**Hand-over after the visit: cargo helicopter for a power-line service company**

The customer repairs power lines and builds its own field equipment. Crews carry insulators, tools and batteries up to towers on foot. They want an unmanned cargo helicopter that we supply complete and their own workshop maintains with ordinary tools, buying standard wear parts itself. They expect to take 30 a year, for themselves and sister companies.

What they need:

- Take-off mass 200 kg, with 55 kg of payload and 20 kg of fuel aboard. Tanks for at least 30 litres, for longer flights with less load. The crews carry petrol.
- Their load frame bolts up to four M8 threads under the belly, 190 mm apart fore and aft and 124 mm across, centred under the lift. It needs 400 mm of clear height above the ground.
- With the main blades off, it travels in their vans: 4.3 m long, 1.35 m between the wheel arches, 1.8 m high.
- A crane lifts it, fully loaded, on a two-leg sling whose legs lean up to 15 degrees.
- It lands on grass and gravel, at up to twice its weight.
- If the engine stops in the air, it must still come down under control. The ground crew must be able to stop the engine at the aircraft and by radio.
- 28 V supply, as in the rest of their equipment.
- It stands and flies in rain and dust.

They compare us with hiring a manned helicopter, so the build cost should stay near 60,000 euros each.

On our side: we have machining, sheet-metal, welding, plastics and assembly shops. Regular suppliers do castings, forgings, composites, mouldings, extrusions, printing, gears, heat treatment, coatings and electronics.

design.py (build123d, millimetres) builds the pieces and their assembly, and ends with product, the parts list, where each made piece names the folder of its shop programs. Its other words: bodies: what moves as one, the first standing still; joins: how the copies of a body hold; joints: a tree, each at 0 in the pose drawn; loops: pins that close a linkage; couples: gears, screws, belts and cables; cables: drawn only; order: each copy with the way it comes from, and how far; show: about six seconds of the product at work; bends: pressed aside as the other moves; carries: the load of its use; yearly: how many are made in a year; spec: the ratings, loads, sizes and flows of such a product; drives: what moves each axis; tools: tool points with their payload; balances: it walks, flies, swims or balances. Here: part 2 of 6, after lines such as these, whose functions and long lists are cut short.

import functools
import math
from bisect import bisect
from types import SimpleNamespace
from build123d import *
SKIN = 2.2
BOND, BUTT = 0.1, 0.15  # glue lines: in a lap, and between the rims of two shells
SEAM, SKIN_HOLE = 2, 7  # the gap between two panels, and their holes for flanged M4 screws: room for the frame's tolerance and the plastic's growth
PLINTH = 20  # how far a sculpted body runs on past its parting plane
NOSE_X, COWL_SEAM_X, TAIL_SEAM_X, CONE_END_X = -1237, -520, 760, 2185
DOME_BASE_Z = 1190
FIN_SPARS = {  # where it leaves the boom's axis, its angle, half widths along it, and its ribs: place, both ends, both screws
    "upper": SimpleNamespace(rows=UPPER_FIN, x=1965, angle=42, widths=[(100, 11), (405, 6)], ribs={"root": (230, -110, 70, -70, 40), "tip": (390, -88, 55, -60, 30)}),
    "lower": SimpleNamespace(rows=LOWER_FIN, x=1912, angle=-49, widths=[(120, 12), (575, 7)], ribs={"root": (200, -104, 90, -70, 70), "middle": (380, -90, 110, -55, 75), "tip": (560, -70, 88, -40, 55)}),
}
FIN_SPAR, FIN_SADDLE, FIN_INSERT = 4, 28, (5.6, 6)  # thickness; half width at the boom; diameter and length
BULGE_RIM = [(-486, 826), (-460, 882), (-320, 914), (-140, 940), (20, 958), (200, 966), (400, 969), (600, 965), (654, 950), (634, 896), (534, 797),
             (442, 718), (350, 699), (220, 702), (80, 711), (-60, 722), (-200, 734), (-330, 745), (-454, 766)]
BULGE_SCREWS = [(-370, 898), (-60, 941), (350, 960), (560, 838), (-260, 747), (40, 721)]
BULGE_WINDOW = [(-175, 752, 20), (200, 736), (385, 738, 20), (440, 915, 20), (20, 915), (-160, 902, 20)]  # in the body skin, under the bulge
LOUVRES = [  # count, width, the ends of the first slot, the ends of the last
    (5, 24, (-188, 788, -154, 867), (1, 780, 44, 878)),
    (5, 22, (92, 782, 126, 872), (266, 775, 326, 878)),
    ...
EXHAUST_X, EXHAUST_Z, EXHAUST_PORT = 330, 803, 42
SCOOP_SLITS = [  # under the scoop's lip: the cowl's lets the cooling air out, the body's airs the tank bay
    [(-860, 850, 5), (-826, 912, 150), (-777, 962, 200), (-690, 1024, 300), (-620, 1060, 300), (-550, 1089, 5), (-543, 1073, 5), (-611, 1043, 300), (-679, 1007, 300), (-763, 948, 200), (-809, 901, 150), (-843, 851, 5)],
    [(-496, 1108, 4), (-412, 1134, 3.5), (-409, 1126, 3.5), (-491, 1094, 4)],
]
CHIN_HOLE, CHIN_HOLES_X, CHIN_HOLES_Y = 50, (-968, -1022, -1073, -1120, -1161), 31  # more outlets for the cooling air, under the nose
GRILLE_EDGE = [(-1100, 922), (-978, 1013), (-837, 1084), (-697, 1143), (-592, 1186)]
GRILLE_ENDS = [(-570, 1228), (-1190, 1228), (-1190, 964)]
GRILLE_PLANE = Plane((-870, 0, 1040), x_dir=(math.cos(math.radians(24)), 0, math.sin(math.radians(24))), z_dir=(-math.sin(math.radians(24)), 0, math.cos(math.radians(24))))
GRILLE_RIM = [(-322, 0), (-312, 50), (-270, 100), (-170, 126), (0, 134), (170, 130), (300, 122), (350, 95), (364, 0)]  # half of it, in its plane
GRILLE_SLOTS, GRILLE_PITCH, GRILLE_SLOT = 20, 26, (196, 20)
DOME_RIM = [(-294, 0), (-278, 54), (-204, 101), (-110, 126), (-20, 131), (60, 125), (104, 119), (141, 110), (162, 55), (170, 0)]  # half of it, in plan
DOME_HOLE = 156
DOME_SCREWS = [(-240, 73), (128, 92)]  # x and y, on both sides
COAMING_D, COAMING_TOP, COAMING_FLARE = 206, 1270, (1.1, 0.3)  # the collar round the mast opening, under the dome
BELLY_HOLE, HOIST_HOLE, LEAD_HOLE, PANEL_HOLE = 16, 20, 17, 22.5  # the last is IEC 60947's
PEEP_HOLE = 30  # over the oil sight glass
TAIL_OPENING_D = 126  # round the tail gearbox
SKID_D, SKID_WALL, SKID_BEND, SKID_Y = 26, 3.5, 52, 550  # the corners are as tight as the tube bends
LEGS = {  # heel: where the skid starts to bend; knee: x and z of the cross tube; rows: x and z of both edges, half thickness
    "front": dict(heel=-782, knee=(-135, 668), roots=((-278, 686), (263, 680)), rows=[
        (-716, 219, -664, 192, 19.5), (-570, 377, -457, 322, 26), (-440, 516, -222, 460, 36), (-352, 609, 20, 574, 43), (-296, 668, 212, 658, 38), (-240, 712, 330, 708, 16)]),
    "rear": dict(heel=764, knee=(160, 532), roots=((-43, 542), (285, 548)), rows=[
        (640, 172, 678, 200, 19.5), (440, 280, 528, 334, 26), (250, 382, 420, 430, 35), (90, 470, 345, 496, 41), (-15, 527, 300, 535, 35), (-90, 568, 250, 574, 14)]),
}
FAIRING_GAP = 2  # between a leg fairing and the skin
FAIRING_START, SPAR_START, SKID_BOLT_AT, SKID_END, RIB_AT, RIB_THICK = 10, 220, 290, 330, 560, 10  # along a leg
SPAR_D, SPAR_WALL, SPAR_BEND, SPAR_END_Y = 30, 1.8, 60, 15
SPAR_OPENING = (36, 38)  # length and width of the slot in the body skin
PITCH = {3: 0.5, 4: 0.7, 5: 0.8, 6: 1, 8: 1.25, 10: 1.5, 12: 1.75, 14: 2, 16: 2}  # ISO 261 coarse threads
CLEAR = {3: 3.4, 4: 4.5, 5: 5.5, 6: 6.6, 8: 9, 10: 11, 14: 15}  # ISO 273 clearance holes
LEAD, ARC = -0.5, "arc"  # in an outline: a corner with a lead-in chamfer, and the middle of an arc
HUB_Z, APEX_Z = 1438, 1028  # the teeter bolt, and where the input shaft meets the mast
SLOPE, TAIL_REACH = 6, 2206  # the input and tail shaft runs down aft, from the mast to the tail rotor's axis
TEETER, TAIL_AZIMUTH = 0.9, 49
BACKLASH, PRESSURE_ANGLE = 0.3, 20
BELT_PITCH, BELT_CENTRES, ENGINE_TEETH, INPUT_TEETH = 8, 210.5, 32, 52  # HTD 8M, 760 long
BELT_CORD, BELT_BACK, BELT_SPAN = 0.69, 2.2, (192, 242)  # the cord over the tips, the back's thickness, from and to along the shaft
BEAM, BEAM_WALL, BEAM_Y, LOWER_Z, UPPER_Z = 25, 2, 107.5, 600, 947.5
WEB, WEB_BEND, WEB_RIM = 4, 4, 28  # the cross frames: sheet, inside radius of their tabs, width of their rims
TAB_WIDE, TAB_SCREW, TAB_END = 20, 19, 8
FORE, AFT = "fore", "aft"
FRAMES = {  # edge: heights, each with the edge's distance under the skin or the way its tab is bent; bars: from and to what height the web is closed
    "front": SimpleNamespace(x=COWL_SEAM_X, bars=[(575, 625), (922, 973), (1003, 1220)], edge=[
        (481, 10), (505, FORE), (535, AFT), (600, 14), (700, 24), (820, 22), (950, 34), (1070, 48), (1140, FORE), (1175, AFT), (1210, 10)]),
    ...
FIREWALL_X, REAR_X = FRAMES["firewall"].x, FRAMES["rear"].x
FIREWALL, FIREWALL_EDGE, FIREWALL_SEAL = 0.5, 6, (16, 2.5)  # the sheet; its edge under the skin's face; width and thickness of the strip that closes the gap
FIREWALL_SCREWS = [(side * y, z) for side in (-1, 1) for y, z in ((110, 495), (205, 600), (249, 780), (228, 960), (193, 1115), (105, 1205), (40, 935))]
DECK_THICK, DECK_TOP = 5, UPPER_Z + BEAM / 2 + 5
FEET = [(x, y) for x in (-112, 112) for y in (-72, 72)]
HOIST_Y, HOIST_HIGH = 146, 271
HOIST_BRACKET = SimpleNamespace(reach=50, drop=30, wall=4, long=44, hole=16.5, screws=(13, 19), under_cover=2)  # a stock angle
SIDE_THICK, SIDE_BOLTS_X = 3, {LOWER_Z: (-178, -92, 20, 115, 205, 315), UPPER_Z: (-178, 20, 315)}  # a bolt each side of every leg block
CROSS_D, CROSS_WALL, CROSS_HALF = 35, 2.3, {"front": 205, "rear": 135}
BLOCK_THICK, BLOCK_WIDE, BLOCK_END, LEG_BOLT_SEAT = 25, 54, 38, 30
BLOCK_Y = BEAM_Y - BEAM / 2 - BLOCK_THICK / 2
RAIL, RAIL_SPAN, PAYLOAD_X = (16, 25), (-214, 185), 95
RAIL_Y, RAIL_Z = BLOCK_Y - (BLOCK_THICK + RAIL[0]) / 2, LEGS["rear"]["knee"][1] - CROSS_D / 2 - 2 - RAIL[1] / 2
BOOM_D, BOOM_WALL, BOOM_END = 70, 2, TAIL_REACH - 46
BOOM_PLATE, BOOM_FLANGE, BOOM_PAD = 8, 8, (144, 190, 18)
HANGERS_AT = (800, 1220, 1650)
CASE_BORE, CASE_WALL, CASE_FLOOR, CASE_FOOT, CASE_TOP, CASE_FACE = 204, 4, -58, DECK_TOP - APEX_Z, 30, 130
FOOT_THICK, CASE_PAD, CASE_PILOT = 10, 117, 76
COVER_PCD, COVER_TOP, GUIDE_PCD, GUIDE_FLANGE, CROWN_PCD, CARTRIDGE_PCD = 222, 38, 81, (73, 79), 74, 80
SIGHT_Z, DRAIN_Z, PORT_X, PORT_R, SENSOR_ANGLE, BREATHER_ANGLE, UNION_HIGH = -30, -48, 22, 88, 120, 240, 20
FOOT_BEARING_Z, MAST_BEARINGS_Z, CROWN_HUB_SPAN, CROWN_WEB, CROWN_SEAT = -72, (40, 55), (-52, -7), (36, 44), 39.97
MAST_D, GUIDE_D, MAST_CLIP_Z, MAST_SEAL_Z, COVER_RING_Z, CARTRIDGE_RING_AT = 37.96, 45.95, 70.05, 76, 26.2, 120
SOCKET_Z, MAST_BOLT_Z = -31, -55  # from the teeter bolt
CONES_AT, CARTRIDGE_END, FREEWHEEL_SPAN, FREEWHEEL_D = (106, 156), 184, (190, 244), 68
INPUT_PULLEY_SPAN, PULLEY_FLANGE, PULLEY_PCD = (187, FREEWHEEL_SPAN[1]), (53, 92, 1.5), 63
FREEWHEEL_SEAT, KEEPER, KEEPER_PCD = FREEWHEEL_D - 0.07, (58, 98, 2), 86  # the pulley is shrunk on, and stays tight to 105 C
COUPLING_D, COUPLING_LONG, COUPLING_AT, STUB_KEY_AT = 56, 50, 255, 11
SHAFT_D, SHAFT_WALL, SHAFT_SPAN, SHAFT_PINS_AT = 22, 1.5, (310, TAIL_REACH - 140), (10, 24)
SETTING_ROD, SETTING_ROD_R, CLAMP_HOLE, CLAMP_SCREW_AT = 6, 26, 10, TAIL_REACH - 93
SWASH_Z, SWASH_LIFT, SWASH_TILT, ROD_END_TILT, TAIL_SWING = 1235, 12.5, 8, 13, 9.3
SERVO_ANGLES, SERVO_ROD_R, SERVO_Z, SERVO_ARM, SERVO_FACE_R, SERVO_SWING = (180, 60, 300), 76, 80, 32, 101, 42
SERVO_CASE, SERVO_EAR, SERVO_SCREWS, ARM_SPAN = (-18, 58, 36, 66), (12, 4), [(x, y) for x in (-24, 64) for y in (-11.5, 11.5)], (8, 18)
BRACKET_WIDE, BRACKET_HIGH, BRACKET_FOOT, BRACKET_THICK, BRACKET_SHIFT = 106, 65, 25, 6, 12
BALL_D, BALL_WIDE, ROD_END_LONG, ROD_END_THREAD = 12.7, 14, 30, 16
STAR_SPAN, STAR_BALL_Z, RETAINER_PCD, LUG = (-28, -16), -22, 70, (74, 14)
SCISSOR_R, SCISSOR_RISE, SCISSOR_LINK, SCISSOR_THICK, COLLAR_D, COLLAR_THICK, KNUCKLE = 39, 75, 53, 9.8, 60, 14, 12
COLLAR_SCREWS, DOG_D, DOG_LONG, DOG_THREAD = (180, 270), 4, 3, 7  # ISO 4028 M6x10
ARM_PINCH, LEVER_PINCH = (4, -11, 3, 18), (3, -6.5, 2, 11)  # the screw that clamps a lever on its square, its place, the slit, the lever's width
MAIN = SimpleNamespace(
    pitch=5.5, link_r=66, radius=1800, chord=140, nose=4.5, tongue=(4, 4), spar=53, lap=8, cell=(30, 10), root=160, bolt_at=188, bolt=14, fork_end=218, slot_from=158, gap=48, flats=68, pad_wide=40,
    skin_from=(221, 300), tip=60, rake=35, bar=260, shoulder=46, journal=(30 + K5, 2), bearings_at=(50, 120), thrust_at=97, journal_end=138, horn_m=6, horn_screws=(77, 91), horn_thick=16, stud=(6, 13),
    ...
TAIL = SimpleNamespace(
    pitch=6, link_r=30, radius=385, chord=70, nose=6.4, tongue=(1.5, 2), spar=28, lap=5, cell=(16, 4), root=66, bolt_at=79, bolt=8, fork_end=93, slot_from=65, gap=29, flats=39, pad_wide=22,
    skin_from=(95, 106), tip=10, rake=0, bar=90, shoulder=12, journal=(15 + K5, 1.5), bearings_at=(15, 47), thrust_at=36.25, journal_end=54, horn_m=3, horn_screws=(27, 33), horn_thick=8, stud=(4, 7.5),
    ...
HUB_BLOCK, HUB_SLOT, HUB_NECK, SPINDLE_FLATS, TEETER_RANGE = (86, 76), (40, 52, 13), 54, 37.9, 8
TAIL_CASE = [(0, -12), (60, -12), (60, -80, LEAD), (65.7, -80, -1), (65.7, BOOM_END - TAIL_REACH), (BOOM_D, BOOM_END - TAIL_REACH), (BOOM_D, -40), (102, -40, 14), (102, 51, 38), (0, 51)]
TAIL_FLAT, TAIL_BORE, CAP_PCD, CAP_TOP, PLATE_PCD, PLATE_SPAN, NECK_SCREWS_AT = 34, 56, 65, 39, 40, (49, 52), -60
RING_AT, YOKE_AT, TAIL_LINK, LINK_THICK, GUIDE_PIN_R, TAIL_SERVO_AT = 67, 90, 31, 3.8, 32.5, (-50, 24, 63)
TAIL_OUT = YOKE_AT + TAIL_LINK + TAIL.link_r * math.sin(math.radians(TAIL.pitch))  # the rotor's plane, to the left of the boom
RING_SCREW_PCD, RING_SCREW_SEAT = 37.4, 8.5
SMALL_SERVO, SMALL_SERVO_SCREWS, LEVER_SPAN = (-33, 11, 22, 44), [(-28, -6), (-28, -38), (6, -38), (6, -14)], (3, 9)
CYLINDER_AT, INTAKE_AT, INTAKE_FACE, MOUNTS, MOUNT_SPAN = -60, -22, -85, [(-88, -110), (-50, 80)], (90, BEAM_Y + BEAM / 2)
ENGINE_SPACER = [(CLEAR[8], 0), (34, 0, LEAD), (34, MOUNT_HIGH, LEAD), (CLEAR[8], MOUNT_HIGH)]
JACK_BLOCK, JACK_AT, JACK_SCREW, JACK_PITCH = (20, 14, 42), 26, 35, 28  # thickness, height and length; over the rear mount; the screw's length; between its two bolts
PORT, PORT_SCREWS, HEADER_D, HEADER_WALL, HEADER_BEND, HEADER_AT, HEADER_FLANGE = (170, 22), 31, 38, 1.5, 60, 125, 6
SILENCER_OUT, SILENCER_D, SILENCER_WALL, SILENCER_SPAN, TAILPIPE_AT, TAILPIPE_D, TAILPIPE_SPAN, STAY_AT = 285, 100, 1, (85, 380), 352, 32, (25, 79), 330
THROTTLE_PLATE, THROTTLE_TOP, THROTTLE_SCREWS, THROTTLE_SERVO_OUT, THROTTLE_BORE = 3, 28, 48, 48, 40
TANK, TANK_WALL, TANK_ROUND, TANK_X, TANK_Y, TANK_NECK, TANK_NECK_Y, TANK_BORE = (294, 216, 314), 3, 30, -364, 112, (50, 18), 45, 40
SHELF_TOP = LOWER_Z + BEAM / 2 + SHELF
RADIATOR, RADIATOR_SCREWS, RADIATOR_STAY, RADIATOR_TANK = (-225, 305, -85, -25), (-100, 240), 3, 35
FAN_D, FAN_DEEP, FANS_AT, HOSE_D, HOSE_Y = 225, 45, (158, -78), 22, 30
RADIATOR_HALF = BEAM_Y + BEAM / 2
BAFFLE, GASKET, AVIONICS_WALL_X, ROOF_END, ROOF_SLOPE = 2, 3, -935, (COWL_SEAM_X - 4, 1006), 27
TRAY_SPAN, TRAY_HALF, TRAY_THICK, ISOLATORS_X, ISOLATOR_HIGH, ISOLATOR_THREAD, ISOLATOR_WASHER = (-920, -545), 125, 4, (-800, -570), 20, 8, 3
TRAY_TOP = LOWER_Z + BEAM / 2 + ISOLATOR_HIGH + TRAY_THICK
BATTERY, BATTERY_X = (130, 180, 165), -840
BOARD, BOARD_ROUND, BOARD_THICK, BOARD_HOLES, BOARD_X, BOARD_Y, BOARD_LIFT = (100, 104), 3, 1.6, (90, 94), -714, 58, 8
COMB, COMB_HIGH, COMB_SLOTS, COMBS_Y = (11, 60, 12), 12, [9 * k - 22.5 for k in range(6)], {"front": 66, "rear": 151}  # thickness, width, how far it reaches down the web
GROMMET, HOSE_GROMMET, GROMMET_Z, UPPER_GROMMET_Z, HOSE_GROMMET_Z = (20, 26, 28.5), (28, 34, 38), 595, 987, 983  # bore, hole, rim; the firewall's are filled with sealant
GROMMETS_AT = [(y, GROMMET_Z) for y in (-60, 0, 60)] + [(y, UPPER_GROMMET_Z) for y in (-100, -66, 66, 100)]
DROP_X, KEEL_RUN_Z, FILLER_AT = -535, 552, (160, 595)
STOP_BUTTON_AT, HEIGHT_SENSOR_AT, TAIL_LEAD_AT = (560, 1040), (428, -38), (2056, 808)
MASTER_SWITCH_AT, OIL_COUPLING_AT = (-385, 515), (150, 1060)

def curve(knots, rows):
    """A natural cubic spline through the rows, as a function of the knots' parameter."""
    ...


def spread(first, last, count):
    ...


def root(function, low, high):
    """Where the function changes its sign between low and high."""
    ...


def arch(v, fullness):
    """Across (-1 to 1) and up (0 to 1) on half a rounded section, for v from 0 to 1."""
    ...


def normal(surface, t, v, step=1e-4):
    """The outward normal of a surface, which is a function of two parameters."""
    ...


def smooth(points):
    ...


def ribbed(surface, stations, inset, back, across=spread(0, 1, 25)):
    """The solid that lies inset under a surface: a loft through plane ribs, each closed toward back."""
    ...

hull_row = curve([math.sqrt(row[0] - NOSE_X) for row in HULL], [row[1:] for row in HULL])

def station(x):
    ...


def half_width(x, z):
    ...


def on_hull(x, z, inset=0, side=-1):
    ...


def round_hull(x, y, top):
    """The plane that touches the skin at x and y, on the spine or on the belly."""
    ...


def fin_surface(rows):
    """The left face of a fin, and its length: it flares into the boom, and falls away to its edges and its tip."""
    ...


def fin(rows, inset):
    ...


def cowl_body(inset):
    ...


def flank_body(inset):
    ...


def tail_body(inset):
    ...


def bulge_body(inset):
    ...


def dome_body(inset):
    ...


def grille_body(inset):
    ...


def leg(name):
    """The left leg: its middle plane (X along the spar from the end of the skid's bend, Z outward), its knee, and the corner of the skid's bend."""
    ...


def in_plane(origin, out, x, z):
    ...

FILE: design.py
@functools.cache
def fairing_surface(name):
    """The outer half of a left leg fairing, in the leg's plane."""
    plane = leg(name)[0]
    tip = SKID_D / 2 + BOND + SKIN
    rows = [(-40, 3 - tip, -40, tip - 3, tip - 1), (FAIRING_START, -tip, FAIRING_START, tip, tip)]
    for x0, z0, x1, z1, half in LEGS[name]["rows"]:
        a, b = sorted((plane.to_local_coords(in_plane(plane.origin, plane.z_dir, x, z)) for x, z in ((x0, z0), (x1, z1))), key=lambda p: p.Y)
        rows.append((a.X, a.Y, b.X, b.Y, half))
    knots = [(row[0] + row[2]) / 2 for row in rows]
    row = curve(knots, rows)

    def surface(t, v):
        x0, y0, x1, y1, half = row(t)
        c, s = arch(v, 2)
        return Vector(x0 + (x1 - x0) * (1 + c) / 2, y0 + (y1 - y0) * (1 + c) / 2, half * s)

    return surface, knots[-1]


@functools.cache
def fairing_body(name, inset):
    surface, length = fairing_surface(name)
    return ribbed(surface, spread(-10 - inset, length - 15 + inset, 22), inset, Vector(0, 0, -PLINTH - inset))


def fairing_outline(name, side):
    """Where the outer (1) or inner (-1) half is trimmed: square at the skid, and along the skin at the root."""
    plane, (surface, length) = leg(name)[0], fairing_surface(name)

    def spot(t, v):
        return surface(t, v) - normal(surface, t, v) * (SKIN if side > 0 else 0)

    def gap(t, v):
        p = spot(t, v)
        p = plane.from_local_coords((p.X, p.Y, side * p.Z))
        return -p.Y - half_width(p.X, p.Z) - 2 * FAIRING_GAP if p.Z > hull_row(station(p.X))[1] else 1

    edge = [spot(root(lambda t: gap(t, v), length / 2, length - 4), v) for v in (math.acos(c) / math.pi for c in spread(0.98, -0.98, 13))]
    edge = [(p.X, p.Y) for p in (edge[0] + (edge[0] - edge[1]) * 0.6, *edge, edge[-1] + (edge[-1] - edge[-2]) * 0.6)]
    turns = [edge[-1], (FAIRING_START, 120), (FAIRING_START, -120), edge[0]]
    return Face(Wire([Edge.make_spline([Vector(p) for p in edge]), *(Edge.make_line(p, q) for p, q in zip(turns, turns[1:]))]))


def both_sides(half):
    return Face(Wire([Edge.make_spline([Vector(p) for p in half + [(x, -y) for x, y in half[-2:0:-1]]], periodic=True)]))


# ---------------------------------------------------------------- features


def outline(points):
    """A flat face through corners (x, y); a third item rounds the corner, chamfers it if negative, or makes it the middle of an arc."""
    if sum(a[0] * b[1] - a[1] * b[0] for a, b in zip(points, [*points[1:], points[0]])) < 0:
        points = points[::-1]
    corners, marks = [Vector(p[0], p[1]) for p in points], []
    for k, (corner, point) in enumerate(zip(corners, points)):
        size = point[2] if len(point) > 2 else 0
        if size in (0, ARC):
            marks.append((corner, size == ARC))
            continue
        a, b = ((corners[(k + step) % len(points)] - corner).normalized() for step in (-1, 1))
        half = math.radians(a.get_angle(b)) / 2
        cut = size / math.tan(half) if size > 0 else -size
        middle = [(corner + (a + b).normalized() * (size / math.sin(half) - size), True)] if size > 0 else []
        marks += [(corner + a * cut, False), *middle, (corner + b * cut, False)]
    edges = []
    for k, (point, bowed) in enumerate(marks):
        after, bows = marks[(k + 1) % len(marks)]
        if bowed:
            edges.append(Edge.make_three_point_arc(marks[k - 1][0], point, after))
        elif not bows and (after - point).length > 1e-6:
            edges.append(Edge.make_line(point, after))
    return Face(Wire(edges))


def section(profile):
    """Half the section of a turned piece, from its diameters and heights."""
    return Plane.XZ * outline([(d / 2, *rest) for d, *rest in profile])


def span(x0, x1, y0, y1, radius=0):
    return outline([(x0, y0, radius), (x1, y0, radius), (x1, y1, radius), (x0, y1, radius)])


def pad(face, z0, z1, plane=Plane.XY, mode=Mode.ADD):
    """Extrudes a flat face from z0 to z1 over a plane."""
    extrude(plane.offset(z0) * face, amount=z1 - z0, dir=plane.z_dir, mode=mode)


def facing(point, way):
    """A place whose z looks that way: out of a hole, or toward a screw's head."""
    return Plane(point, z_dir=way).location


def ring(pcd, count, z, start=0):
    return [Rot(0, 0, start + 360 * k / count) * Pos(pcd / 2, 0, z) for k in range(count)]


def spokes(radius, angles, z=0):
    return [Rot(0, 0, angle) * facing((radius, 0, z), (1, 0, 0)) for angle in angles]


def boss(places, d, high):
    with Locations(*places):
        Cylinder(d / 2, high, align=(Align.CENTER, Align.CENTER, Align.MIN))


def drill(places, d, depth, start=0):
    """Holes under the places, from start below them."""
    with Locations(*(place * Pos(0, 0, -start) for place in places)):
        Cylinder(d / 2, depth, align=(Align.CENTER, Align.CENTER, Align.MAX), mode=Mode.SUBTRACT)


def tap(places, m, depth, start=0):
    """Blind threads, with the core hole running on under them."""
    drill(places, m, depth, start)
    drill(places, m - PITCH[m], depth + 3 * PITCH[m], start)


def hollows(sketch):
    """The inside corners of a sketch."""
    face, turns = sketch.face(), spread(0.1, 0.1 + 2 * math.pi, 37)[1:]
    return [v for v in face.vertices() if sum(face.is_inside(Vector(v) + Vector(math.cos(a), math.sin(a)) * 0.2) for a in turns) > 19]


def key_seat(shaft, key, z):
    wide, high, long, deep = key
    pad(span(-wide / 2, wide / 2, z - long / 2, z + long / 2, wide / 2), shaft / 2 - deep, shaft / 2, Plane.YZ, Mode.SUBTRACT)


def key_top(shaft, key):
    return shaft / 2 - key[3] + key[1] + 0.3


def keyway(shaft, key, z0, z1, plane=Plane.XY):
    pad(span(0, key_top(shaft, key), -key[0] / 2, key[0] / 2), z0, z1, plane, Mode.SUBTRACT)


def key_place(shaft, key, z):
    return Pos(shaft / 2 - key[3], 0, z) * Plane.YZ.location


def gap_flank(gear, count):
    """Rays from the apex along one flank of a tooth gap, root to tip: a spherical involute."""
    pressure = math.radians(PRESSURE_ANGLE)
    base = math.asin(math.sin(gear.cone) * math.cos(pressure))

    def involute(polar):
        polar = max(polar, base)
        return math.acos(math.cos(polar) / math.cos(base)) / math.sin(base) - math.acos(math.tan(base) / math.tan(polar))

    half = (math.pi / 2 - 2 * gear.shift * math.tan(pressure) + BACKLASH / 2 / gear.module) / gear.teeth
    polars = [gear.cone + math.atan(up / gear.heel) for up in spread(gear.floor, gear.tip + 0.3, count)]
    return [Vector(math.sin(p) * math.cos(a), math.sin(p) * math.sin(a), math.cos(p)) for p in polars for a in [half + involute(p) - involute(gear.cone)]]


def cut_teeth(gear):
    pitch_ray, ends = Vector(math.sin(gear.cone), 0, math.cos(gear.cone)), []
    for along in (gear.toe - 2, gear.heel + 2):
        right = [ray * (along / ray.dot(pitch_ray)) for ray in gap_flank(gear, 9)]
        left = [Vector(p.X, -p.Y, p.Z) for p in right[::-1]]
        over = (right[-1] + left[0]) / 2 + Vector(pitch_ray.Z, 0, -pitch_ray.X) * gear.module / 2
        ends.append(Wire([smooth(right), Edge.make_three_point_arc(right[-1], over, left[0]), smooth(left), Edge.make_line(left[-1], right[0])]))
    gap = Solid.make_loft(ends, ruled=True)
    add([Rot(0, 0, gear.phase + 360 * k / gear.teeth) * gap for k in range(gear.teeth)], mode=Mode.SUBTRACT)


def pulley_radius(teeth):
    return teeth * BELT_PITCH / 2 / math.pi - BELT_CORD


def pulley_section(teeth):
    """Toothed bar for an HTD 8M belt."""
    radius = pulley_radius(teeth)
    land = math.sqrt(radius**2 - 3.1**2)
    turns = [2 * math.pi * k / teeth for k in range(teeth)]
    corners = [(land, -3.1, 0.7), (radius - 3.5, -2.45, 2.2), (radius - 3.5, 2.45, 2.2), (land, 3.1, 0.7)]
    return outline([(x * math.cos(a) - y * math.sin(a), x * math.sin(a) + y * math.cos(a), r) for a in turns for x, y, r in corners])


def bent_tube(corners, radius, d, wall):
    with BuildPart() as piece:
        with BuildLine():
            FilletPolyline(*corners, radius=radius)
        with BuildSketch(Plane(corners[0], z_dir=corners[1] - corners[0])):
            Circle(d / 2)
            Circle(d / 2 - wall, mode=Mode.SUBTRACT)
        sweep()
    return piece.part


def turned(profile):
    with BuildPart() as piece:
        revolve(section(profile))
    return piece.part


def other_hand(part, plane=Plane.XZ):
    with BuildPart() as piece:
        mirror(part, about=plane)
    return piece.part


# ---------------------------------------------------------------- places

SIDES = (-1, 1)  # left, right
HERE, GEARBOX = Pos(0, 0, 0), Pos(0, 0, APEX_Z)
AFT_WAY = Vector(math.cos(math.radians(SLOPE)), 0, -math.sin(math.radians(SLOPE)))
DRIVE = Plane((0, 0, APEX_Z), x_dir=(0, 1, 0), z_dir=AFT_WAY).location  # z runs aft along the input shaft, y up
CRANK = DRIVE * Pos(0, -BELT_CENTRES, 0)
TURN_ROUND = Rot(180, 0, 0)
TAIL_END = DRIVE * Pos(0, 0, TAIL_REACH)
TAIL_NECK = TAIL_END * TURN_ROUND
TAIL_BOX = Plane(TAIL_END.position, x_dir=AFT_WAY, z_dir=(0, -1, 0)).location  # z runs out along the tail rotor's shaft
TAIL_SHAFT = TAIL_BOX * Rot(0, 0, 180 + SLOPE - TAIL_AZIMUTH)
TAIL_ROTOR = TAIL_SHAFT * Pos(0, 0, TAIL_OUT) * TURN_ROUND
MAIN_ROTOR = Pos(0, 0, HUB_Z)
HEAD = MAIN_ROTOR * Rot(0, TEETER, 0)
SWASH = Pos(0, 0, SWASH_Z)
ALONG_BLADE = Plane.YZ.location  # z along the blade, x toward its leading edge
QUARTERS = [Rot(0, 0, 90 * k) for k in range(4)]
HALVES = QUARTERS[::2]
MAIN_GRIPS = [HEAD * half * ALONG_BLADE * Rot(0, 0, MAIN.pitch) for half in HALVES]
TAIL_GRIPS = [TAIL_ROTOR * half * ALONG_BLADE * Rot(0, 0, TAIL.pitch) for half in HALVES]


def at(place, x=0, y=0, z=0):
    return (place * Pos(x, y, z)).position


def way(place, x=0, y=0, z=1):
    return at(place, x, y, z) - at(place)


def up(z):
    return Pos(0, 0, z)


def behind(grip):
    """From a screw's head to the place of its nut."""
    return up(-grip) * TURN_ROUND


def pair(y, z):
    return [Pos(0, side * y, z) for side in SIDES]


def within(outer, inner):
    """Each of the inner places in each of the outer ones."""
    return [a * b for a in (outer if isinstance(outer, list) else [outer]) for b in (inner if isinstance(inner, list) else [inner])]


def reflected(place):
    """The place on the right side that answers one on the left."""
    flip = lambda v: Vector(v.X, -v.Y, v.Z)
    return Plane(flip(at(place)), x_dir=flip(way(place, 1, 0, 0)), z_dir=flip(way(place, 0, 0, -1))).location


def boom_z(x):
    return APEX_Z - x * math.tan(math.radians(SLOPE))


@functools.cache
def tab(x, z, bent, side):
    """A tab of the cross frame at x, bent fore or aft to lie under the skin. In its plane X leaves the web and Y is the way it is bent."""
    toward = Vector(1 if bent == AFT else -1, 0, 0)
    skin = on_hull(x + toward.X * TAB_SCREW, z, side=side)
    out, line = skin.z_dir, skin.z_dir.cross(toward).normalized()
    leaves, along = Vector(0, out.Y, out.Z).normalized(), (toward - out * toward.dot(out)).normalized()
    corners = [skin.origin + line * (s * TAB_WIDE / 2) + along * u for s in SIDES for u in (-14, 0, TAB_END)]
    sag = max((skin.origin - on_hull(p.X, p.Z, side=side).origin).dot(out) for p in corners) + BOND
    centre = skin.origin - out * (SKIN + sag + WEB + WEB_BEND)
    reach = (centre.X - x - toward.X * (WEB / 2 + WEB_BEND)) / along.X
    plane = Plane(centre - along * reach, x_dir=leaves, z_dir=leaves.cross(toward))
    return SimpleNamespace(plane=plane, angle=leaves.get_angle(along), reach=reach, screw=skin.location)


def tabs(frame):
    return [tab(frame.x, z, how, side) for side in SIDES for z, how in frame.edge if how in (FORE, AFT)]


def skin_screws(x0, x1, sides=SIDES):
    return [t.screw for side in sides for frame in FRAMES.values() for t in tabs(frame) if x0 < at(t.screw).X < x1 and at(t.screw).Y * side > 0]


def fin_plane(spar):
    """The middle plane of a fin's spar: X runs along it, Y to the right."""
    return Plane(Pos(spar.x, 0, boom_z(spar.x)) * Rot(0, -spar.angle, 0))


@functools.cache
def fin_screws(name, rib):
    """Where the right skin is screwed to a rib."""
    spar, seats = FIN_SPARS[name], []
    surface, length = fin_surface(spar.rows)
    for across in spar.ribs[rib][3:]:
        spot = at(fin_plane(spar).location, spar.ribs[rib][0] + RIB_THICK / 2, 0, across)
        level = lambda v: root(lambda t: surface(t, v).Z - spot.Z, 0, length)
        v = root(lambda v: surface(level(v), v).X - spot.X, 0, 1)
        point, out = surface(level(v), v), normal(surface, level(v), v)
        seats.append(facing((point.X, -point.Y, point.Z), (out.X, -out.Y, out.Z)))
    return seats


def link(a, b):
    """The places of the two rod ends that join the balls at a and b."""
    run = (at(b) - at(a)).normalized()
    return [Plane(at(ball), x_dir=way(ball) - run * way(ball).dot(run), z_dir=run * sign).location for ball, sign in ((a, 1), (b, -1))]


def scissors(ball_z, rise):
    """A scissor link from a collar to a ball on the swashplate, with its knee outward."""
    hinge, ball = Vector(SCISSOR_R, 0, ball_z + rise), Vector(MAIN.link_r, 0, ball_z)
    run = ball - hinge
    knee = (hinge + ball) / 2 + Vector(run.Z, 0, -run.X).normalized() * math.copysign(math.sqrt(SCISSOR_LINK**2 - run.dot(run) / 4), run.Z)
    return SimpleNamespace(collar=Pos(0, 0, hinge.Z), pivots=[facing(p + Vector(0, KNUCKLE / 2, 0), (0, 1, 0)) for p in (hinge, knee)], ball=facing(ball, (0, 1, 0)),
                           arm=Plane(hinge + Vector(0, KNUCKLE / 2 + 0.1, 0), x_dir=knee - hinge, z_dir=(0, 1, 0)).location,
                           stud=Plane(knee, x_dir=(0, 1, 0), z_dir=ball - knee).location, end=Plane(ball, x_dir=(0, 1, 0), z_dir=knee - ball).location)


COWL_SCREWS, BODY_SCREWS, TAIL_SCREWS = skin_screws(NOSE_X, COWL_SEAM_X), skin_screws(COWL_SEAM_X, TAIL_SEAM_X), skin_screws(TAIL_SEAM_X, CONE_END_X)
BULGE_SEATS = [on_hull(x, z, side=side).location for side in SIDES for x, z in BULGE_SCREWS]
DOME_SEATS = [round_hull(x, side * y, True).location for side in SIDES for x, y in DOME_SCREWS]
OVER_PANEL = Pos(0, 0, SKIN + 2 * BOND)
FIN_SCREWS, UNDER_PANEL = [seat for name, spar in FIN_SPARS.items() for rib in spar.ribs for seat in fin_screws(name, rib)], Pos(0, 0, -SKIN - 3 * BOND)
FIN_PLACES = {name: fin_plane(spar).location for name, spar in FIN_SPARS.items()}
STOP_BUTTON, HEIGHT_SENSOR, TAIL_LEAD = on_hull(*STOP_BUTTON_AT, side=1).location, round_hull(*HEIGHT_SENSOR_AT, False).location, on_hull(*TAIL_LEAD_AT).location
MASTER_SWITCH, OIL_COUPLING = (on_hull(*spot, side=1).location for spot in (MASTER_SWITCH_AT, OIL_COUPLING_AT))
PANEL_FITTINGS = {"Height sensor": HEIGHT_SENSOR, "Stop button": STOP_BUTTON, "Master switch": MASTER_SWITCH, "Oil coupling": OIL_COUPLING}
PEEP = on_hull(-PORT_X, APEX_Z + SIGHT_Z, side=1).location
ROOF = Plane(Pos(ROOF_END[0], 0, ROOF_END[1]) * Rot(0, -ROOF_SLOPE, 0))
ROOF_LONG = (ROOF_END[0] - AVIONICS_WALL_X) / math.cos(math.radians(ROOF_SLOPE))
AVIONICS_WALL, INLET_BAFFLE = Plane(at(ROOF.location, -ROOF_LONG), x_dir=(0, 0, -1), z_dir=(1, 0, 0)), GRILLE_PLANE.offset(RADIATOR[3] + GASKET)
LEG_PLACES = {name: [leg(name)[0].location, reflected(leg(name)[0].location)] for name in LEGS}
KNEES = {name: Pos(sizes["knee"][0], 0, sizes["knee"][1]) for name, sizes in LEGS.items()}
BLOCKS = [Pos(0, side * BLOCK_Y, 0) for side in SIDES]
LEG_BOLT, SKID_BOLT = facing((0, 0, -LEG_BOLT_SEAT), (0, 0, -1)), facing((SKID_BOLT_AT, SPAR_D / 2, 0), (0, 1, 0))
SIDE_BOLTS = [facing((x, side * (MOUNT_SPAN[1] + SIDE_THICK), z), (0, side, 0)) for side in SIDES for z, row in SIDE_BOLTS_X.items() for x in row]
BOOM_JOINT = Plane((TAIL_SEAM_X, 0, boom_z(TAIL_SEAM_X)), x_dir=(0, 1, 0), z_dir=(1, 0, 0)).location
HANGERS = [DRIVE * Pos(0, 0, z) for z in HANGERS_AT]
HANGER_SCREWS, NECK_SCREWS = spokes(BOOM_D / 2, (90, 270)), spokes(BOOM_D / 2, (0, 90, 180, 270), NECK_SCREWS_AT)
SHAFT_ENDS = [DRIVE * Pos(0, 0, SHAFT_SPAN[0]), DRIVE * Pos(0, 0, SHAFT_SPAN[1]) * TURN_ROUND]
COUPLING_PLACE = Pos(0, 0, COUPLING_AT - SHAFT_SPAN[0])
BOOM_START = (TAIL_SEAM_X + WEB / 2 + BOOM_FLANGE) / AFT_WAY.X
BOOM_HOLES = within([up(z) for z in HANGERS_AT], HANGER_SCREWS) + within(up(TAIL_REACH), NECK_SCREWS)
CLAMP_ACCESS = spokes(BOOM_D / 2, [0], CLAMP_SCREW_AT)
SHAFT_PINS = [spokes(SHAFT_D / 2, [angle], z)[0] for angle, z in zip((0, 90), SHAFT_PINS_AT)]
SHAFT_HOLES = within(within(DRIVE.inverse(), SHAFT_ENDS), SHAFT_PINS)
TAIL_KEY_AT = TAIL_REACH - SHAFT_SPAN[1] + at(COUPLING_PLACE).Z + STUB_KEY_AT
TAIL_CASE_FACES = [Plane((0, 0, 0), x_dir=(0, 0, 1), z_dir=(side, 0, 0)).location for side in SIDES]
COVER_SCREWS, GUIDE_SCREWS = ring(COVER_PCD, 12, COVER_TOP, 15), ring(GUIDE_PCD, 6, GUIDE_FLANGE[1], 30)
CROWN_SCREWS, CARTRIDGE_SCREWS = ring(CROWN_PCD, 8, -CROWN_WEB[0], 22.5), ring(CARTRIDGE_PCD, 4, CASE_FACE + 8, 45)
CAP_SCREWS, PLATE_SCREWS = ring(CAP_PCD, 4, CAP_TOP, 45), ring(PLATE_PCD, 3, PLATE_SPAN[1])
SIGHT_GLASS = facing((-PORT_X, CASE_PAD, SIGHT_Z), (0, 1, 0))
OIL_SUCTION, OIL_DRAIN = (facing((PORT_X, side * CASE_PAD, DRAIN_Z), (0, side, 0)) for side in SIDES)
OIL_JET, SPEED_SENSOR, BREATHER = (Rot(0, 0, angle) * Pos(PORT_R, 0, COVER_TOP) for angle in (0, SENSOR_ANGLE, BREATHER_ANGLE))
HOISTS, DECK_BOLTS = pair(HOIST_Y, DECK_TOP), [Pos(x, y, DECK_TOP + FOOT_THICK) for x, y in FEET]
HOIST_BRACKETS = within(HALVES, Pos(0, -CASE_PAD, CASE_TOP - HOIST_BRACKET.under_cover) * TURN_ROUND)
HOIST_GUIDE = Pos(0, HOIST_Y - CASE_PAD, 0) * TURN_ROUND
HOIST_SCREWS = [facing((side * HOIST_BRACKET.screws[0], HOIST_BRACKET.wall, HOIST_BRACKET.screws[1]), (0, 1, 0)) for side in SIDES]
MAST_BOLT = MAIN_ROTOR * facing((HUB_NECK / 2, 0, MAST_BOLT_Z), (1, 0, 0))
TEETER_AXIS, TEETER_ENDS = facing((0, 0, 0), (0, -1, 0)), [HERE, TURN_ROUND]
TAIL_OIL_PLUG = up(TAIL_CASE[-1][1])
TAIL_CAPS = [TAIL_BOX, TAIL_BOX * TURN_ROUND]
STATIONS = [GEARBOX * Rot(0, 0, angle) for angle in SERVO_ANGLES]
SERVO = Plane((SERVO_FACE_R, SERVO_ARM, SERVO_Z), x_dir=(0, -1, 0), z_dir=(-1, 0, 0)).location
SERVOS, SERVO_HEADS = within(STATIONS, SERVO), [SERVO * Pos(x, y, 0) * behind(SERVO_EAR[1]) for x, y in SERVO_SCREWS]
BRACKET_SCREWS = [COVER_SCREWS[k] * Pos(0, 0, BRACKET_THICK) for k in (0, -1)]
RETAINER_SCREWS = ring(RETAINER_PCD, 6, 8, 30)
STAR_STUDS = spokes(SERVO_ROD_R - BALL_WIDE / 2, SERVO_ANGLES, STAR_BALL_Z)
LUG_STUD, ON_STUD = facing((MAIN.link_r, -BALL_WIDE / 2, 0), (0, 1, 0)), Pos(0, 0, BALL_WIDE / 2)
FIXED_SCISSORS, DRIVE_SCISSORS = scissors(SWASH_Z + STAR_BALL_Z, -SCISSOR_RISE), scissors(SWASH_Z, SCISSOR_RISE)
GUIDE_DOGS, MAST_DOGS = (spokes(d / 2, COLLAR_SCREWS, at(sizes.collar).Z - APEX_Z) for d, sizes in ((GUIDE_D, FIXED_SCISSORS), (MAST_D, DRIVE_SCISSORS)))
ARM_PINCH_SCREW, LEVER_PINCH_SCREW = (facing((x, side * wide / 2, sum(seat) / 2), (0, side, 0)) for (_, x, _, wide), seat, side in ((ARM_PINCH, ARM_SPAN, 1), (LEVER_PINCH, LEVER_SPAN, -1)))
LINKED_BALLS = [(servo * Pos(SERVO_ARM, 0, ARM_SPAN[1]) * ON_STUD, SWASH * stud * ON_STUD) for servo, stud in zip(SERVOS, STAR_STUDS)]
LINKED_BALLS += [(SWASH * half * Rot(0, 0, 90) * LUG_STUD * ON_STUD, grip * facing((MAIN.link_r, 0, 0), (0, 0, -1))) for half, grip in zip(HALVES, MAIN_GRIPS)]
BALLS = [ball for pair in LINKED_BALLS for ball in pair] + [FIXED_SCISSORS.ball, DRIVE_SCISSORS.ball]
ROD_ENDS = [end for pair in LINKED_BALLS for end in link(*pair)] + [FIXED_SCISSORS.end, DRIVE_SCISSORS.end]
RODS = [link(a, b)[0] * Pos(0, 0, (at(b) - at(a)).length / 2) for a, b in LINKED_BALLS]
TAIL_SERVO = TAIL_BOX * Plane(TAIL_SERVO_AT, x_dir=(1, 0, 0), z_dir=(0, 1, 0)).location
TAIL_LEVER = TAIL_SERVO * Rot(0, 0, math.degrees(math.atan2(TAIL_SERVO_AT[2] - RING_AT, -TAIL_SERVO_AT[0])))

PITCH_RING, YOKE = TAIL_BOX * Pos(0, 0, RING_AT), TAIL_SHAFT * Pos(0, 0, YOKE_AT) * TURN_ROUND
RING_SCREWS = ring(RING_SCREW_PCD, 2, 3.5)  # their flanges hold the bearing's outer ring in
YOKE_PINS = within(HALVES, facing((LINK_THICK / 2 + 0.1, TAIL.link_r, 0), (-1, 0, 0)))
HORN_PINS = within(TAIL_GRIPS, facing((TAIL.link_r, 0, LINK_THICK / 2 + 0.1), (0, 0, -1)))
TAIL_LINKS = [Plane(at(a, z=0.1), x_dir=at(b) - at(a), z_dir=way(a)).location for a, b in zip(within(YOKE, YOKE_PINS), HORN_PINS)]
SMALL_SERVO_HEADS = [facing((x, -SMALL_SERVO[2] / 2, z), (0, -1, 0)) for x, z in SMALL_SERVO_SCREWS]
ENGINE_MOUNTS = [facing((side * MOUNT_SPAN[0], y, z), (side, 0, 0)) for side in SIDES for y, z in MOUNTS]
JACKS = [Plane((side * MOUNT_SPAN[1], MOUNTS[1][0] + JACK_AT, MOUNTS[1][1]), x_dir=(-side, 0, 0), z_dir=(0, 1, 0)).location for side in SIDES]  # x looks inboard, z up
JACK_TOP, JACK_HEAD = (Pos(JACK_BLOCK[0] / 2, 0, z) for z in (JACK_BLOCK[1], ENGINE_SPACER[1][0] / 2 - JACK_AT + JACK_SCREW))
JACK_BOLTS = [facing((-SIDE_THICK, side * JACK_PITCH / 2, JACK_BLOCK[1] / 2), (-1, 0, 0)) for side in SIDES]
PORTS = [Pos(side * PORT[0], PORT[1], 0) * half for side, half in zip(SIDES, HALVES[::-1])]  # x looks outboard
FLANGE_SCREWS = [Pos(0, side * PORT_SCREWS, HEADER_FLANGE) for side in SIDES]
SILENCERS = within(within(CRANK, PORTS), Pos(SILENCER_OUT - PORT[0], 0, 0))
SILENCER_STAY = facing((-SILENCER_D / 2, 0, STAY_AT), (-1, 0, 0))
INTAKE = Plane((0, INTAKE_FACE, INTAKE_AT), x_dir=(0, 0, 1), z_dir=(0, -1, 0)).location
INTAKE_SCREWS = ring(THROTTLE_SCREWS * math.sqrt(2), 4, 0, 45)
THROTTLE_SERVO = Plane((THROTTLE_SERVO_OUT, 0, THROTTLE_PLATE + SMALL_SERVO[2] / 2), x_dir=(0, 1, 0), z_dir=(-1, 0, 0)).location
THROTTLE = CRANK * INTAKE * THROTTLE_SERVO
PULLEY_FACES = [Pos(0, 0, FREEWHEEL_SPAN[0]) * TURN_ROUND, Pos(0, 0, FREEWHEEL_SPAN[1])]
PULLEY_SCREWS = ring(PULLEY_PCD, 4, PULLEY_FLANGE[2], 45)
KEEPER_SCREWS = ring(KEEPER_PCD, 4, KEEPER[2], 45)
TANKS = [Pos(TANK_X, side * TANK_Y, SHELF_TOP + TANK[2] / 2) * half for side, half in zip(SIDES, HALVES[::-1])]
TANK_MOUTH = Pos(0, TANK_NECK_Y, TANK[2] / 2 + TANK_NECK[1])
RADIATOR_BOLTS = [facing((x, side * RADIATOR_HALF, sum(RADIATOR[2:]) / 2), (0, side, 0)) for side in SIDES for x in RADIATOR_SCREWS]
STARTER, WATER_STUBS = Pos(52, 66, 5), [facing((side * HOSE_Y, 48, -120), (0, 1, -0.6)) for side in SIDES]
FANS = [Pos(x, 0, RADIATOR[2] - FAN_DEEP) for x in FANS_AT]
RADIATOR_STUBS = [facing(at(GRILLE_PLANE.location, RADIATOR[1] - 8, side * HOSE_Y, sum(RADIATOR[2:]) / 2), (1, 0, 0)) for side in SIDES]
BATTERY_PLACE, TERMINALS = Pos(BATTERY_X, 0, TRAY_TOP), [Pos(40, y, BATTERY[2]) for y in (35, 70)]
ISOLATORS = [Pos(x, side * BEAM_Y, LOWER_Z + BEAM / 2) for side in SIDES for x in ISOLATORS_X]
BEAM_BUSHES = within(SIDE_BOLTS, up(-SIDE_THICK)) + ISOLATORS
SERVO_BOARD, POWER_BOARD = (Pos(BOARD_X, side * BOARD_Y, TRAY_TOP + BOARD_LIFT) for side in SIDES)
BOARD_CORNERS = [Pos(a * BOARD_HOLES[0] / 2, b * BOARD_HOLES[1] / 2, 0) for a in SIDES for b in SIDES]
BOARD_POSTS = within([SERVO_BOARD, POWER_BOARD], BOARD_CORNERS)


def on_frame(name, y, z):
    """A place on the front face of a cross frame."""
    return Plane((FRAMES[name].x - WEB / 2, y, z), x_dir=(0, 1, 0), z_dir=(-1, 0, 0)).location


UNITS = {  # boxed units on two feet: length, width, height, and place
    "Flight computer": ((76, 80, 45), Pos(-604, -52, TRAY_TOP)),
    "Radio": ((76, 60, 30), Pos(-604, 55, TRAY_TOP)),
    "Engine controller": ((130, 60, 32), on_frame("firewall", 0, 1192) * behind(WEB)),
    "Fuel pump": ((80, 42, 42), on_frame("firewall", -70, 550) * up(FIREWALL)),
    "Fuel valve": ((70, 40, 40), on_frame("firewall", 70, 550) * up(FIREWALL)),
    "Satellite aerial": ((60, 22, 60), on_frame("rear", 0, 1165)),
    "Compass": ((36, 30, 14), on_frame("middle", 0, 820)),
    "Oil pump": ((110, 44, 42), on_frame("rear", 0, 562)),
    "Oil cooler": ((150, 40, 44), on_frame("rear", 0, 618)),
}
UNIT_FOOT, UNIT_SOCKET = 3, 6


def unit_feet(name):
    return [Pos(side * (UNITS[name][0][0] / 2 + 7), 0, UNIT_FOOT) for side in SIDES]


UNIT_SCREWS = [place * foot for name, (_, place) in UNITS.items() for foot in unit_feet(name)]
FIREWALL_HEADS = [on_frame("firewall", y, z) * Pos(0, 0, FIREWALL) for y, z in FIREWALL_SCREWS]
FIREWALL_PLACE = Plane.YZ.offset(FIREWALL_X - WEB / 2 - FIREWALL).location
FILLER = on_frame("front", *FILLER_AT)
GROMMETS = [on_frame("firewall", y, z) * up(FIREWALL) for y, z in GROMMETS_AT]
HOSE_GROMMETS = [on_frame(name, side * HOSE_Y, z) * up(FIREWALL) for name, z in (("front", round(at(RADIATOR_STUBS[0]).Z)), ("firewall", HOSE_GROMMET_Z)) for side in SIDES]
COMBS = {name: [Pos(FRAMES[name].x, side * y, FRAMES[name].bars[1][1]) for side in SIDES] for name, y in COMBS_Y.items()}

# ---------------------------------------------------------------- skins


def panel(body, x0, x1):
    """The wall of a sculpted half body between two seams."""
    blank = Solid.make_box(x1 - x0 - SEAM, 500, COAMING_TOP, Plane((x0 + SEAM / 2, -500 - BUTT / 2, 0)))
    return (body(0) & blank).cut(body(SKIN))


def screw_holes(places, d=SKIN_HOLE):
    drill(places, d, 12, -6)


def grille_window():
    with BuildSketch() as window:
        with BuildLine():
            Spline(*GRILLE_EDGE)
            Polyline(GRILLE_EDGE[-1], *GRILLE_ENDS, GRILLE_EDGE[0])
        make_face()
        fillet(window.vertices(), 20)
    return window.face()


def chin_holes(side):
    return [round_hull(x, side * CHIN_HOLES_Y, False).location for x in CHIN_HOLES_X]


@functools.cache
def make_left_cowl():
    with BuildPart() as cowl:
        add(panel(cowl_body, NOSE_X - 5, COWL_SEAM_X))
        with BuildSketch(Plane.XZ):
            add([grille_window(), outline(SCOOP_SLITS[0])])
        extrude(amount=400, both=True, mode=Mode.SUBTRACT)
        screw_holes(skin_screws(NOSE_X, COWL_SEAM_X, [-1]))
        drill(chin_holes(-1), CHIN_HOLE, 14, -1)
    return cowl.part


def make_right_cowl():
    return other_hand(make_left_cowl())


def grille_plan():
    with BuildSketch() as plan:
        add(both_sides(GRILLE_RIM))
        with Locations((20, 0)), GridLocations(GRILLE_PITCH, 0, GRILLE_SLOTS, 1):
            SlotOverall(*GRILLE_SLOT, rotation=90, mode=Mode.SUBTRACT)
    return plan.face()


def make_grille():
    """The dark inlet over the radiator, bonded under the cowl's window."""
    with BuildPart() as grille:
        pad(grille_plan(), -60, 140)
        add(grille_body(0), mode=Mode.INTERSECT)
        add(grille_body(SKIN), mode=Mode.SUBTRACT)
    return grille.part


def body_windows():
    """The window under the bulge, and the slots for both spars."""
    with BuildSketch() as windows:
        add(outline(BULGE_WINDOW))
        for name, sizes in LEGS.items():
            knee, down = Vector(sizes["knee"]), -leg(name)[0].x_dir
            SlotCenterPoint(knee + Vector(down.X, down.Z).normalized() * SPAR_OPENING[0] / 2, knee, SPAR_OPENING[1])
    return windows.faces()


def anchor_seats(side):
    return [seat for seat in BULGE_SEATS + DOME_SEATS if at(seat).Y * side > 0]


def belly_holes(side):
    """To the leg bolts and the payload points, and the tank bay's drain"""
    spots = [(at(knee).X, BLOCK_Y) for knee in KNEES.values()] + [(end * PAYLOAD_X, RAIL_Y) for end in SIDES] + [(FIREWALL_X - 18, 18)]
    return [facing(round_hull(x, side * y, False).origin - (0, 0, 5), (0, 0, -1)) for x, y in spots]


@functools.cache
def body_skin():
    """What the two body skins share, on the left side."""
    with BuildPart() as skin:
        add(panel(flank_body, COWL_SEAM_X, TAIL_SEAM_X))
        with BuildSketch(Plane.XZ):
            add([*body_windows(), outline(SCOOP_SLITS[1])])
        extrude(amount=400, both=True, mode=Mode.SUBTRACT)
        screw_holes(skin_screws(COWL_SEAM_X, TAIL_SEAM_X, [-1]))
        screw_holes(anchor_seats(-1), CLEAR[4])
        drill([Pos(0, -HOIST_Y, COAMING_TOP)], HOIST_HOLE, 100)
        drill(belly_holes(-1), BELLY_HOLE, 20)
    return skin.part


def make_left_body_skin():
    with BuildPart() as skin:
        add(body_skin())
        screw_holes([HEIGHT_SENSOR], PANEL_HOLE)
    return skin.part


def make_right_body_skin():
    with BuildPart() as skin:
        mirror(body_skin(), about=Plane.XZ)
        screw_holes([STOP_BUTTON, MASTER_SWITCH, OIL_COUPLING], PANEL_HOLE)
        screw_holes([PEEP], PEEP_HOLE)
    return skin.part


@functools.cache
def tail_skin():
    """Half the boom with both fins, on the left side."""
    with BuildPart() as skin:
        add(panel(tail_body, TAIL_SEAM_X, 2600))
        drill([TAIL_BOX], TAIL_OPENING_D, 200, -100)
        screw_holes(skin_screws(TAIL_SEAM_X, CONE_END_X, [-1]))
    return skin.part


def make_left_tail_skin():
    with BuildPart() as skin:
        add(tail_skin())
        screw_holes([TAIL_LEAD], LEAD_HOLE)
    return skin.part


def make_right_tail_skin():
    with BuildPart() as skin:
        mirror(tail_skin(), about=Plane.XZ)
        screw_holes(FIN_SCREWS)
    return skin.part


def fin_spar(name):
    """Welded on the boom tube, it carries a fin"""
    spar = FIN_SPARS[name]
    slant = math.radians(abs(spar.angle + SLOPE))
    half = [(0, FIN_SADDLE), (BOOM_D / 2 + 10, FIN_SADDLE, 10), (*spar.widths[0], 100), (*spar.widths[1], 2)]
    with BuildPart() as piece:
        with BuildSketch():
            add(outline(half + [(x, -y, *rest) for x, y, *rest in half[::-1]]))
            with Locations((FIN_SPAR / 2 / math.tan(slant), 0)):
                Ellipse((BOOM_D / 2 + BOND) / math.sin(slant), BOOM_D / 2 + BOND, mode=Mode.SUBTRACT)
        extrude(amount=FIN_SPAR)
    return piece.part


def make_upper_fin_spar():
    return fin_spar("upper")


def make_lower_fin_spar():
    return fin_spar("lower")


def fin_rib(name, rib):
    """Bonded on the spar and to the left skin; the right skin is screwed to it"""
    spar = FIN_SPARS[name]
    plane, (start, first, last, *_) = fin_plane(spar), spar.ribs[rib]
    slot = [(x, y + BOND) for x, y in spar.widths]
    with BuildPart() as piece:
        pad(span(start, start + RIB_THICK, first, last), 0, 30, Plane.XZ)
        add(plane.to_local_coords(fin(spar.rows, SKIN + 2 * BOND)), mode=Mode.INTERSECT)
        mirror(about=Plane.XZ)
        pad(outline(slot + [(x, -y) for x, y in slot[::-1]]), -FIN_SPAR / 2 - 2 * BOND, FIN_SPAR / 2 + 2 * BOND, mode=Mode.SUBTRACT)
        drill(within(plane.location.inverse(), fin_screws(name, rib)), FIN_INSERT[0], SKIN + FIN_INSERT[1] + 2)
    return piece.part


def make_upper_root_fin_rib():
    return fin_rib("upper", "root")


def make_upper_tip_fin_rib():
    return fin_rib("upper", "tip")


def make_lower_root_fin_rib():
    return fin_rib("lower", "root")


def make_lower_middle_fin_rib():
    return fin_rib("lower", "middle")


def make_lower_tip_fin_rib():
    return fin_rib("lower", "tip")


def bulge_plan():
    with BuildSketch() as plan:
        with BuildLine():
            Spline(*BULGE_RIM, periodic=True)
        make_face()
        add(span(*(end(sizes) for sizes in zip(*BULGE_RIM) for end in (min, max))), mode=Mode.INTERSECT)
        for count, wide, first, last in LOUVRES:
            for share in spread(0, 1, count):
                x0, z0, x1, z1 = (a + (b - a) * share for a, b in zip(first, last))
                SlotCenterPoint(((x0 + x1) / 2, (z0 + z1) / 2), (x1, z1), wide, mode=Mode.SUBTRACT)
        with Locations((EXHAUST_X, EXHAUST_Z)):
            Circle(EXHAUST_PORT / 2, mode=Mode.SUBTRACT)
    return plan.face()


@functools.cache
def make_left_bulge():
    with BuildPart() as bulge:
        pad(bulge_plan(), 0, 500, Plane.XZ)
        add(bulge_body(0), mode=Mode.INTERSECT)
        add(bulge_body(SKIN), mode=Mode.SUBTRACT)
        screw_holes(BULGE_SEATS[: len(BULGE_SCREWS)], CLEAR[4])
    return bulge.part


def make_right_bulge():
    return other_hand(make_left_bulge())


def make_mast_dome():
    with BuildPart() as dome:
        with BuildSketch(Plane.XY.offset(DOME_BASE_Z)):
            add(both_sides(DOME_RIM))
            Circle(DOME_HOLE / 2, mode=Mode.SUBTRACT)
        extrude(amount=200)
        add(dome_body(0), mode=Mode.INTERSECT)
        add(dome_body(SKIN), mode=Mode.SUBTRACT)
        screw_holes(DOME_SEATS, CLEAR[4])
    return dome.part


# ---------------------------------------------------------------- landing gear


@functools.cache
def fairing(name, side):
    """Half a leg fairing, lying on its seam, trimmed as the outer (1) or inner (-1) half."""
    with BuildPart() as half:
        pad(fairing_outline(name, side), BUTT / 2, 60)
        add(fairing_body(name, 0), mode=Mode.INTERSECT)
        add(fairing_body(name, SKIN), mode=Mode.SUBTRACT)
    return half.part


def make_front_left_outer_fairing():
    return fairing("front", 1)


def make_front_left_inner_fairing():
    return other_hand(fairing("front", -1), Plane.XY)


def make_front_right_outer_fairing():
    return other_hand(fairing("front", 1), Plane.XY)


def make_front_right_inner_fairing():
    return fairing("front", -1)


def make_rear_left_outer_fairing():
    return fairing("rear", 1)


def make_rear_left_inner_fairing():
    return other_hand(fairing("rear", -1), Plane.XY)


def make_rear_right_outer_fairing():
    return other_hand(fairing("rear", 1), Plane.XY)


def make_rear_right_inner_fairing():
    return fairing("rear", -1)


def leg_rib(name):
    """Holds the fairing on the spar"""
    with BuildPart() as rib:
        pad(span(RIB_AT, RIB_AT + RIB_THICK, -200, 200), BOND, 60)
        add(fairing_body(name, SKIN + 2 * BOND), mode=Mode.INTERSECT)
        extrude(rib.faces().sort_by(Axis.Z)[0], amount=BOND)
        mirror(about=Plane.XY)
        drill([facing((RIB_AT, 0, 0), (-1, 0, 0))], SPAR_D + 0.3, RIB_THICK)
        drill([facing((RIB_AT, side * 43, 0), (-1, 0, 0)) for side in SIDES], 28, RIB_THICK)
    return rib.part


def make_front_leg_rib():
    return leg_rib("front")


def make_rear_leg_rib():
    return leg_rib("rear")


def spar_corners(name, side):
    """The spar's middle line in the leg's plane: up the leg, then into the cross tube."""
    plane, knee, _ = leg(name)
    knee, end = (plane.to_local_coords(p) for p in (knee, Vector(knee.X, -SPAR_END_Y, knee.Z)))
    return [Vector(SPAR_START, 0, 0), knee, Vector(end.X, end.Y, -side * end.Z)]


def spar_bolt(name, side):
    return LEG_PLACES[name][side > 0].inverse() * KNEES[name] * BLOCKS[side > 0] * LEG_BOLT


def leg_spar(name, side):
    with BuildPart() as spar:
        add(bent_tube(spar_corners(name, side), SPAR_BEND, SPAR_D, SPAR_WALL))
        drill([SKID_BOLT], CLEAR[6], SPAR_D)
        drill([spar_bolt(name, side)], CLEAR[8], 2 * LEG_BOLT_SEAT)
    return spar.part


def make_front_left_spar():
    return leg_spar("front", -1)


def make_front_right_spar():
    return leg_spar("front", 1)


def make_rear_left_spar():
    return leg_spar("rear", -1)


def make_rear_right_spar():
    return leg_spar("rear", 1)


def skid_corners(side):
    (front, _, toe), (rear, _, heel) = leg("front"), leg("rear")
    return [Vector(p.X, -side * p.Y, p.Z) for p in (at(front.location, SKID_END), toe, heel, at(rear.location, SKID_END))]


def make_left_skid():
    with BuildPart() as skid:
        add(bent_tube(skid_corners(-1), SKID_BEND, SKID_D, SKID_WALL))
        drill([places[0] * SKID_BOLT for places in LEG_PLACES.values()], CLEAR[6], SPAR_D)
    return skid.part


def make_right_skid():
    return other_hand(make_left_skid())


def cross_tube(name):
    """Hardened like the spars that plug into it, and not welded: the leg bolts pin it in the blocks."""
    with BuildPart() as piece:
        with BuildSketch(Plane.XZ):
            Circle(CROSS_D / 2)
            Circle(CROSS_D / 2 - CROSS_WALL, mode=Mode.SUBTRACT)
        extrude(amount=CROSS_HALF[name], both=True)
        drill(within(BLOCKS, LEG_BOLT), CLEAR[8], 2 * LEG_BOLT_SEAT)
    return piece.part


def make_front_cross_tube():
    return cross_tube("front")


def make_rear_cross_tube():
    return cross_tube("rear")
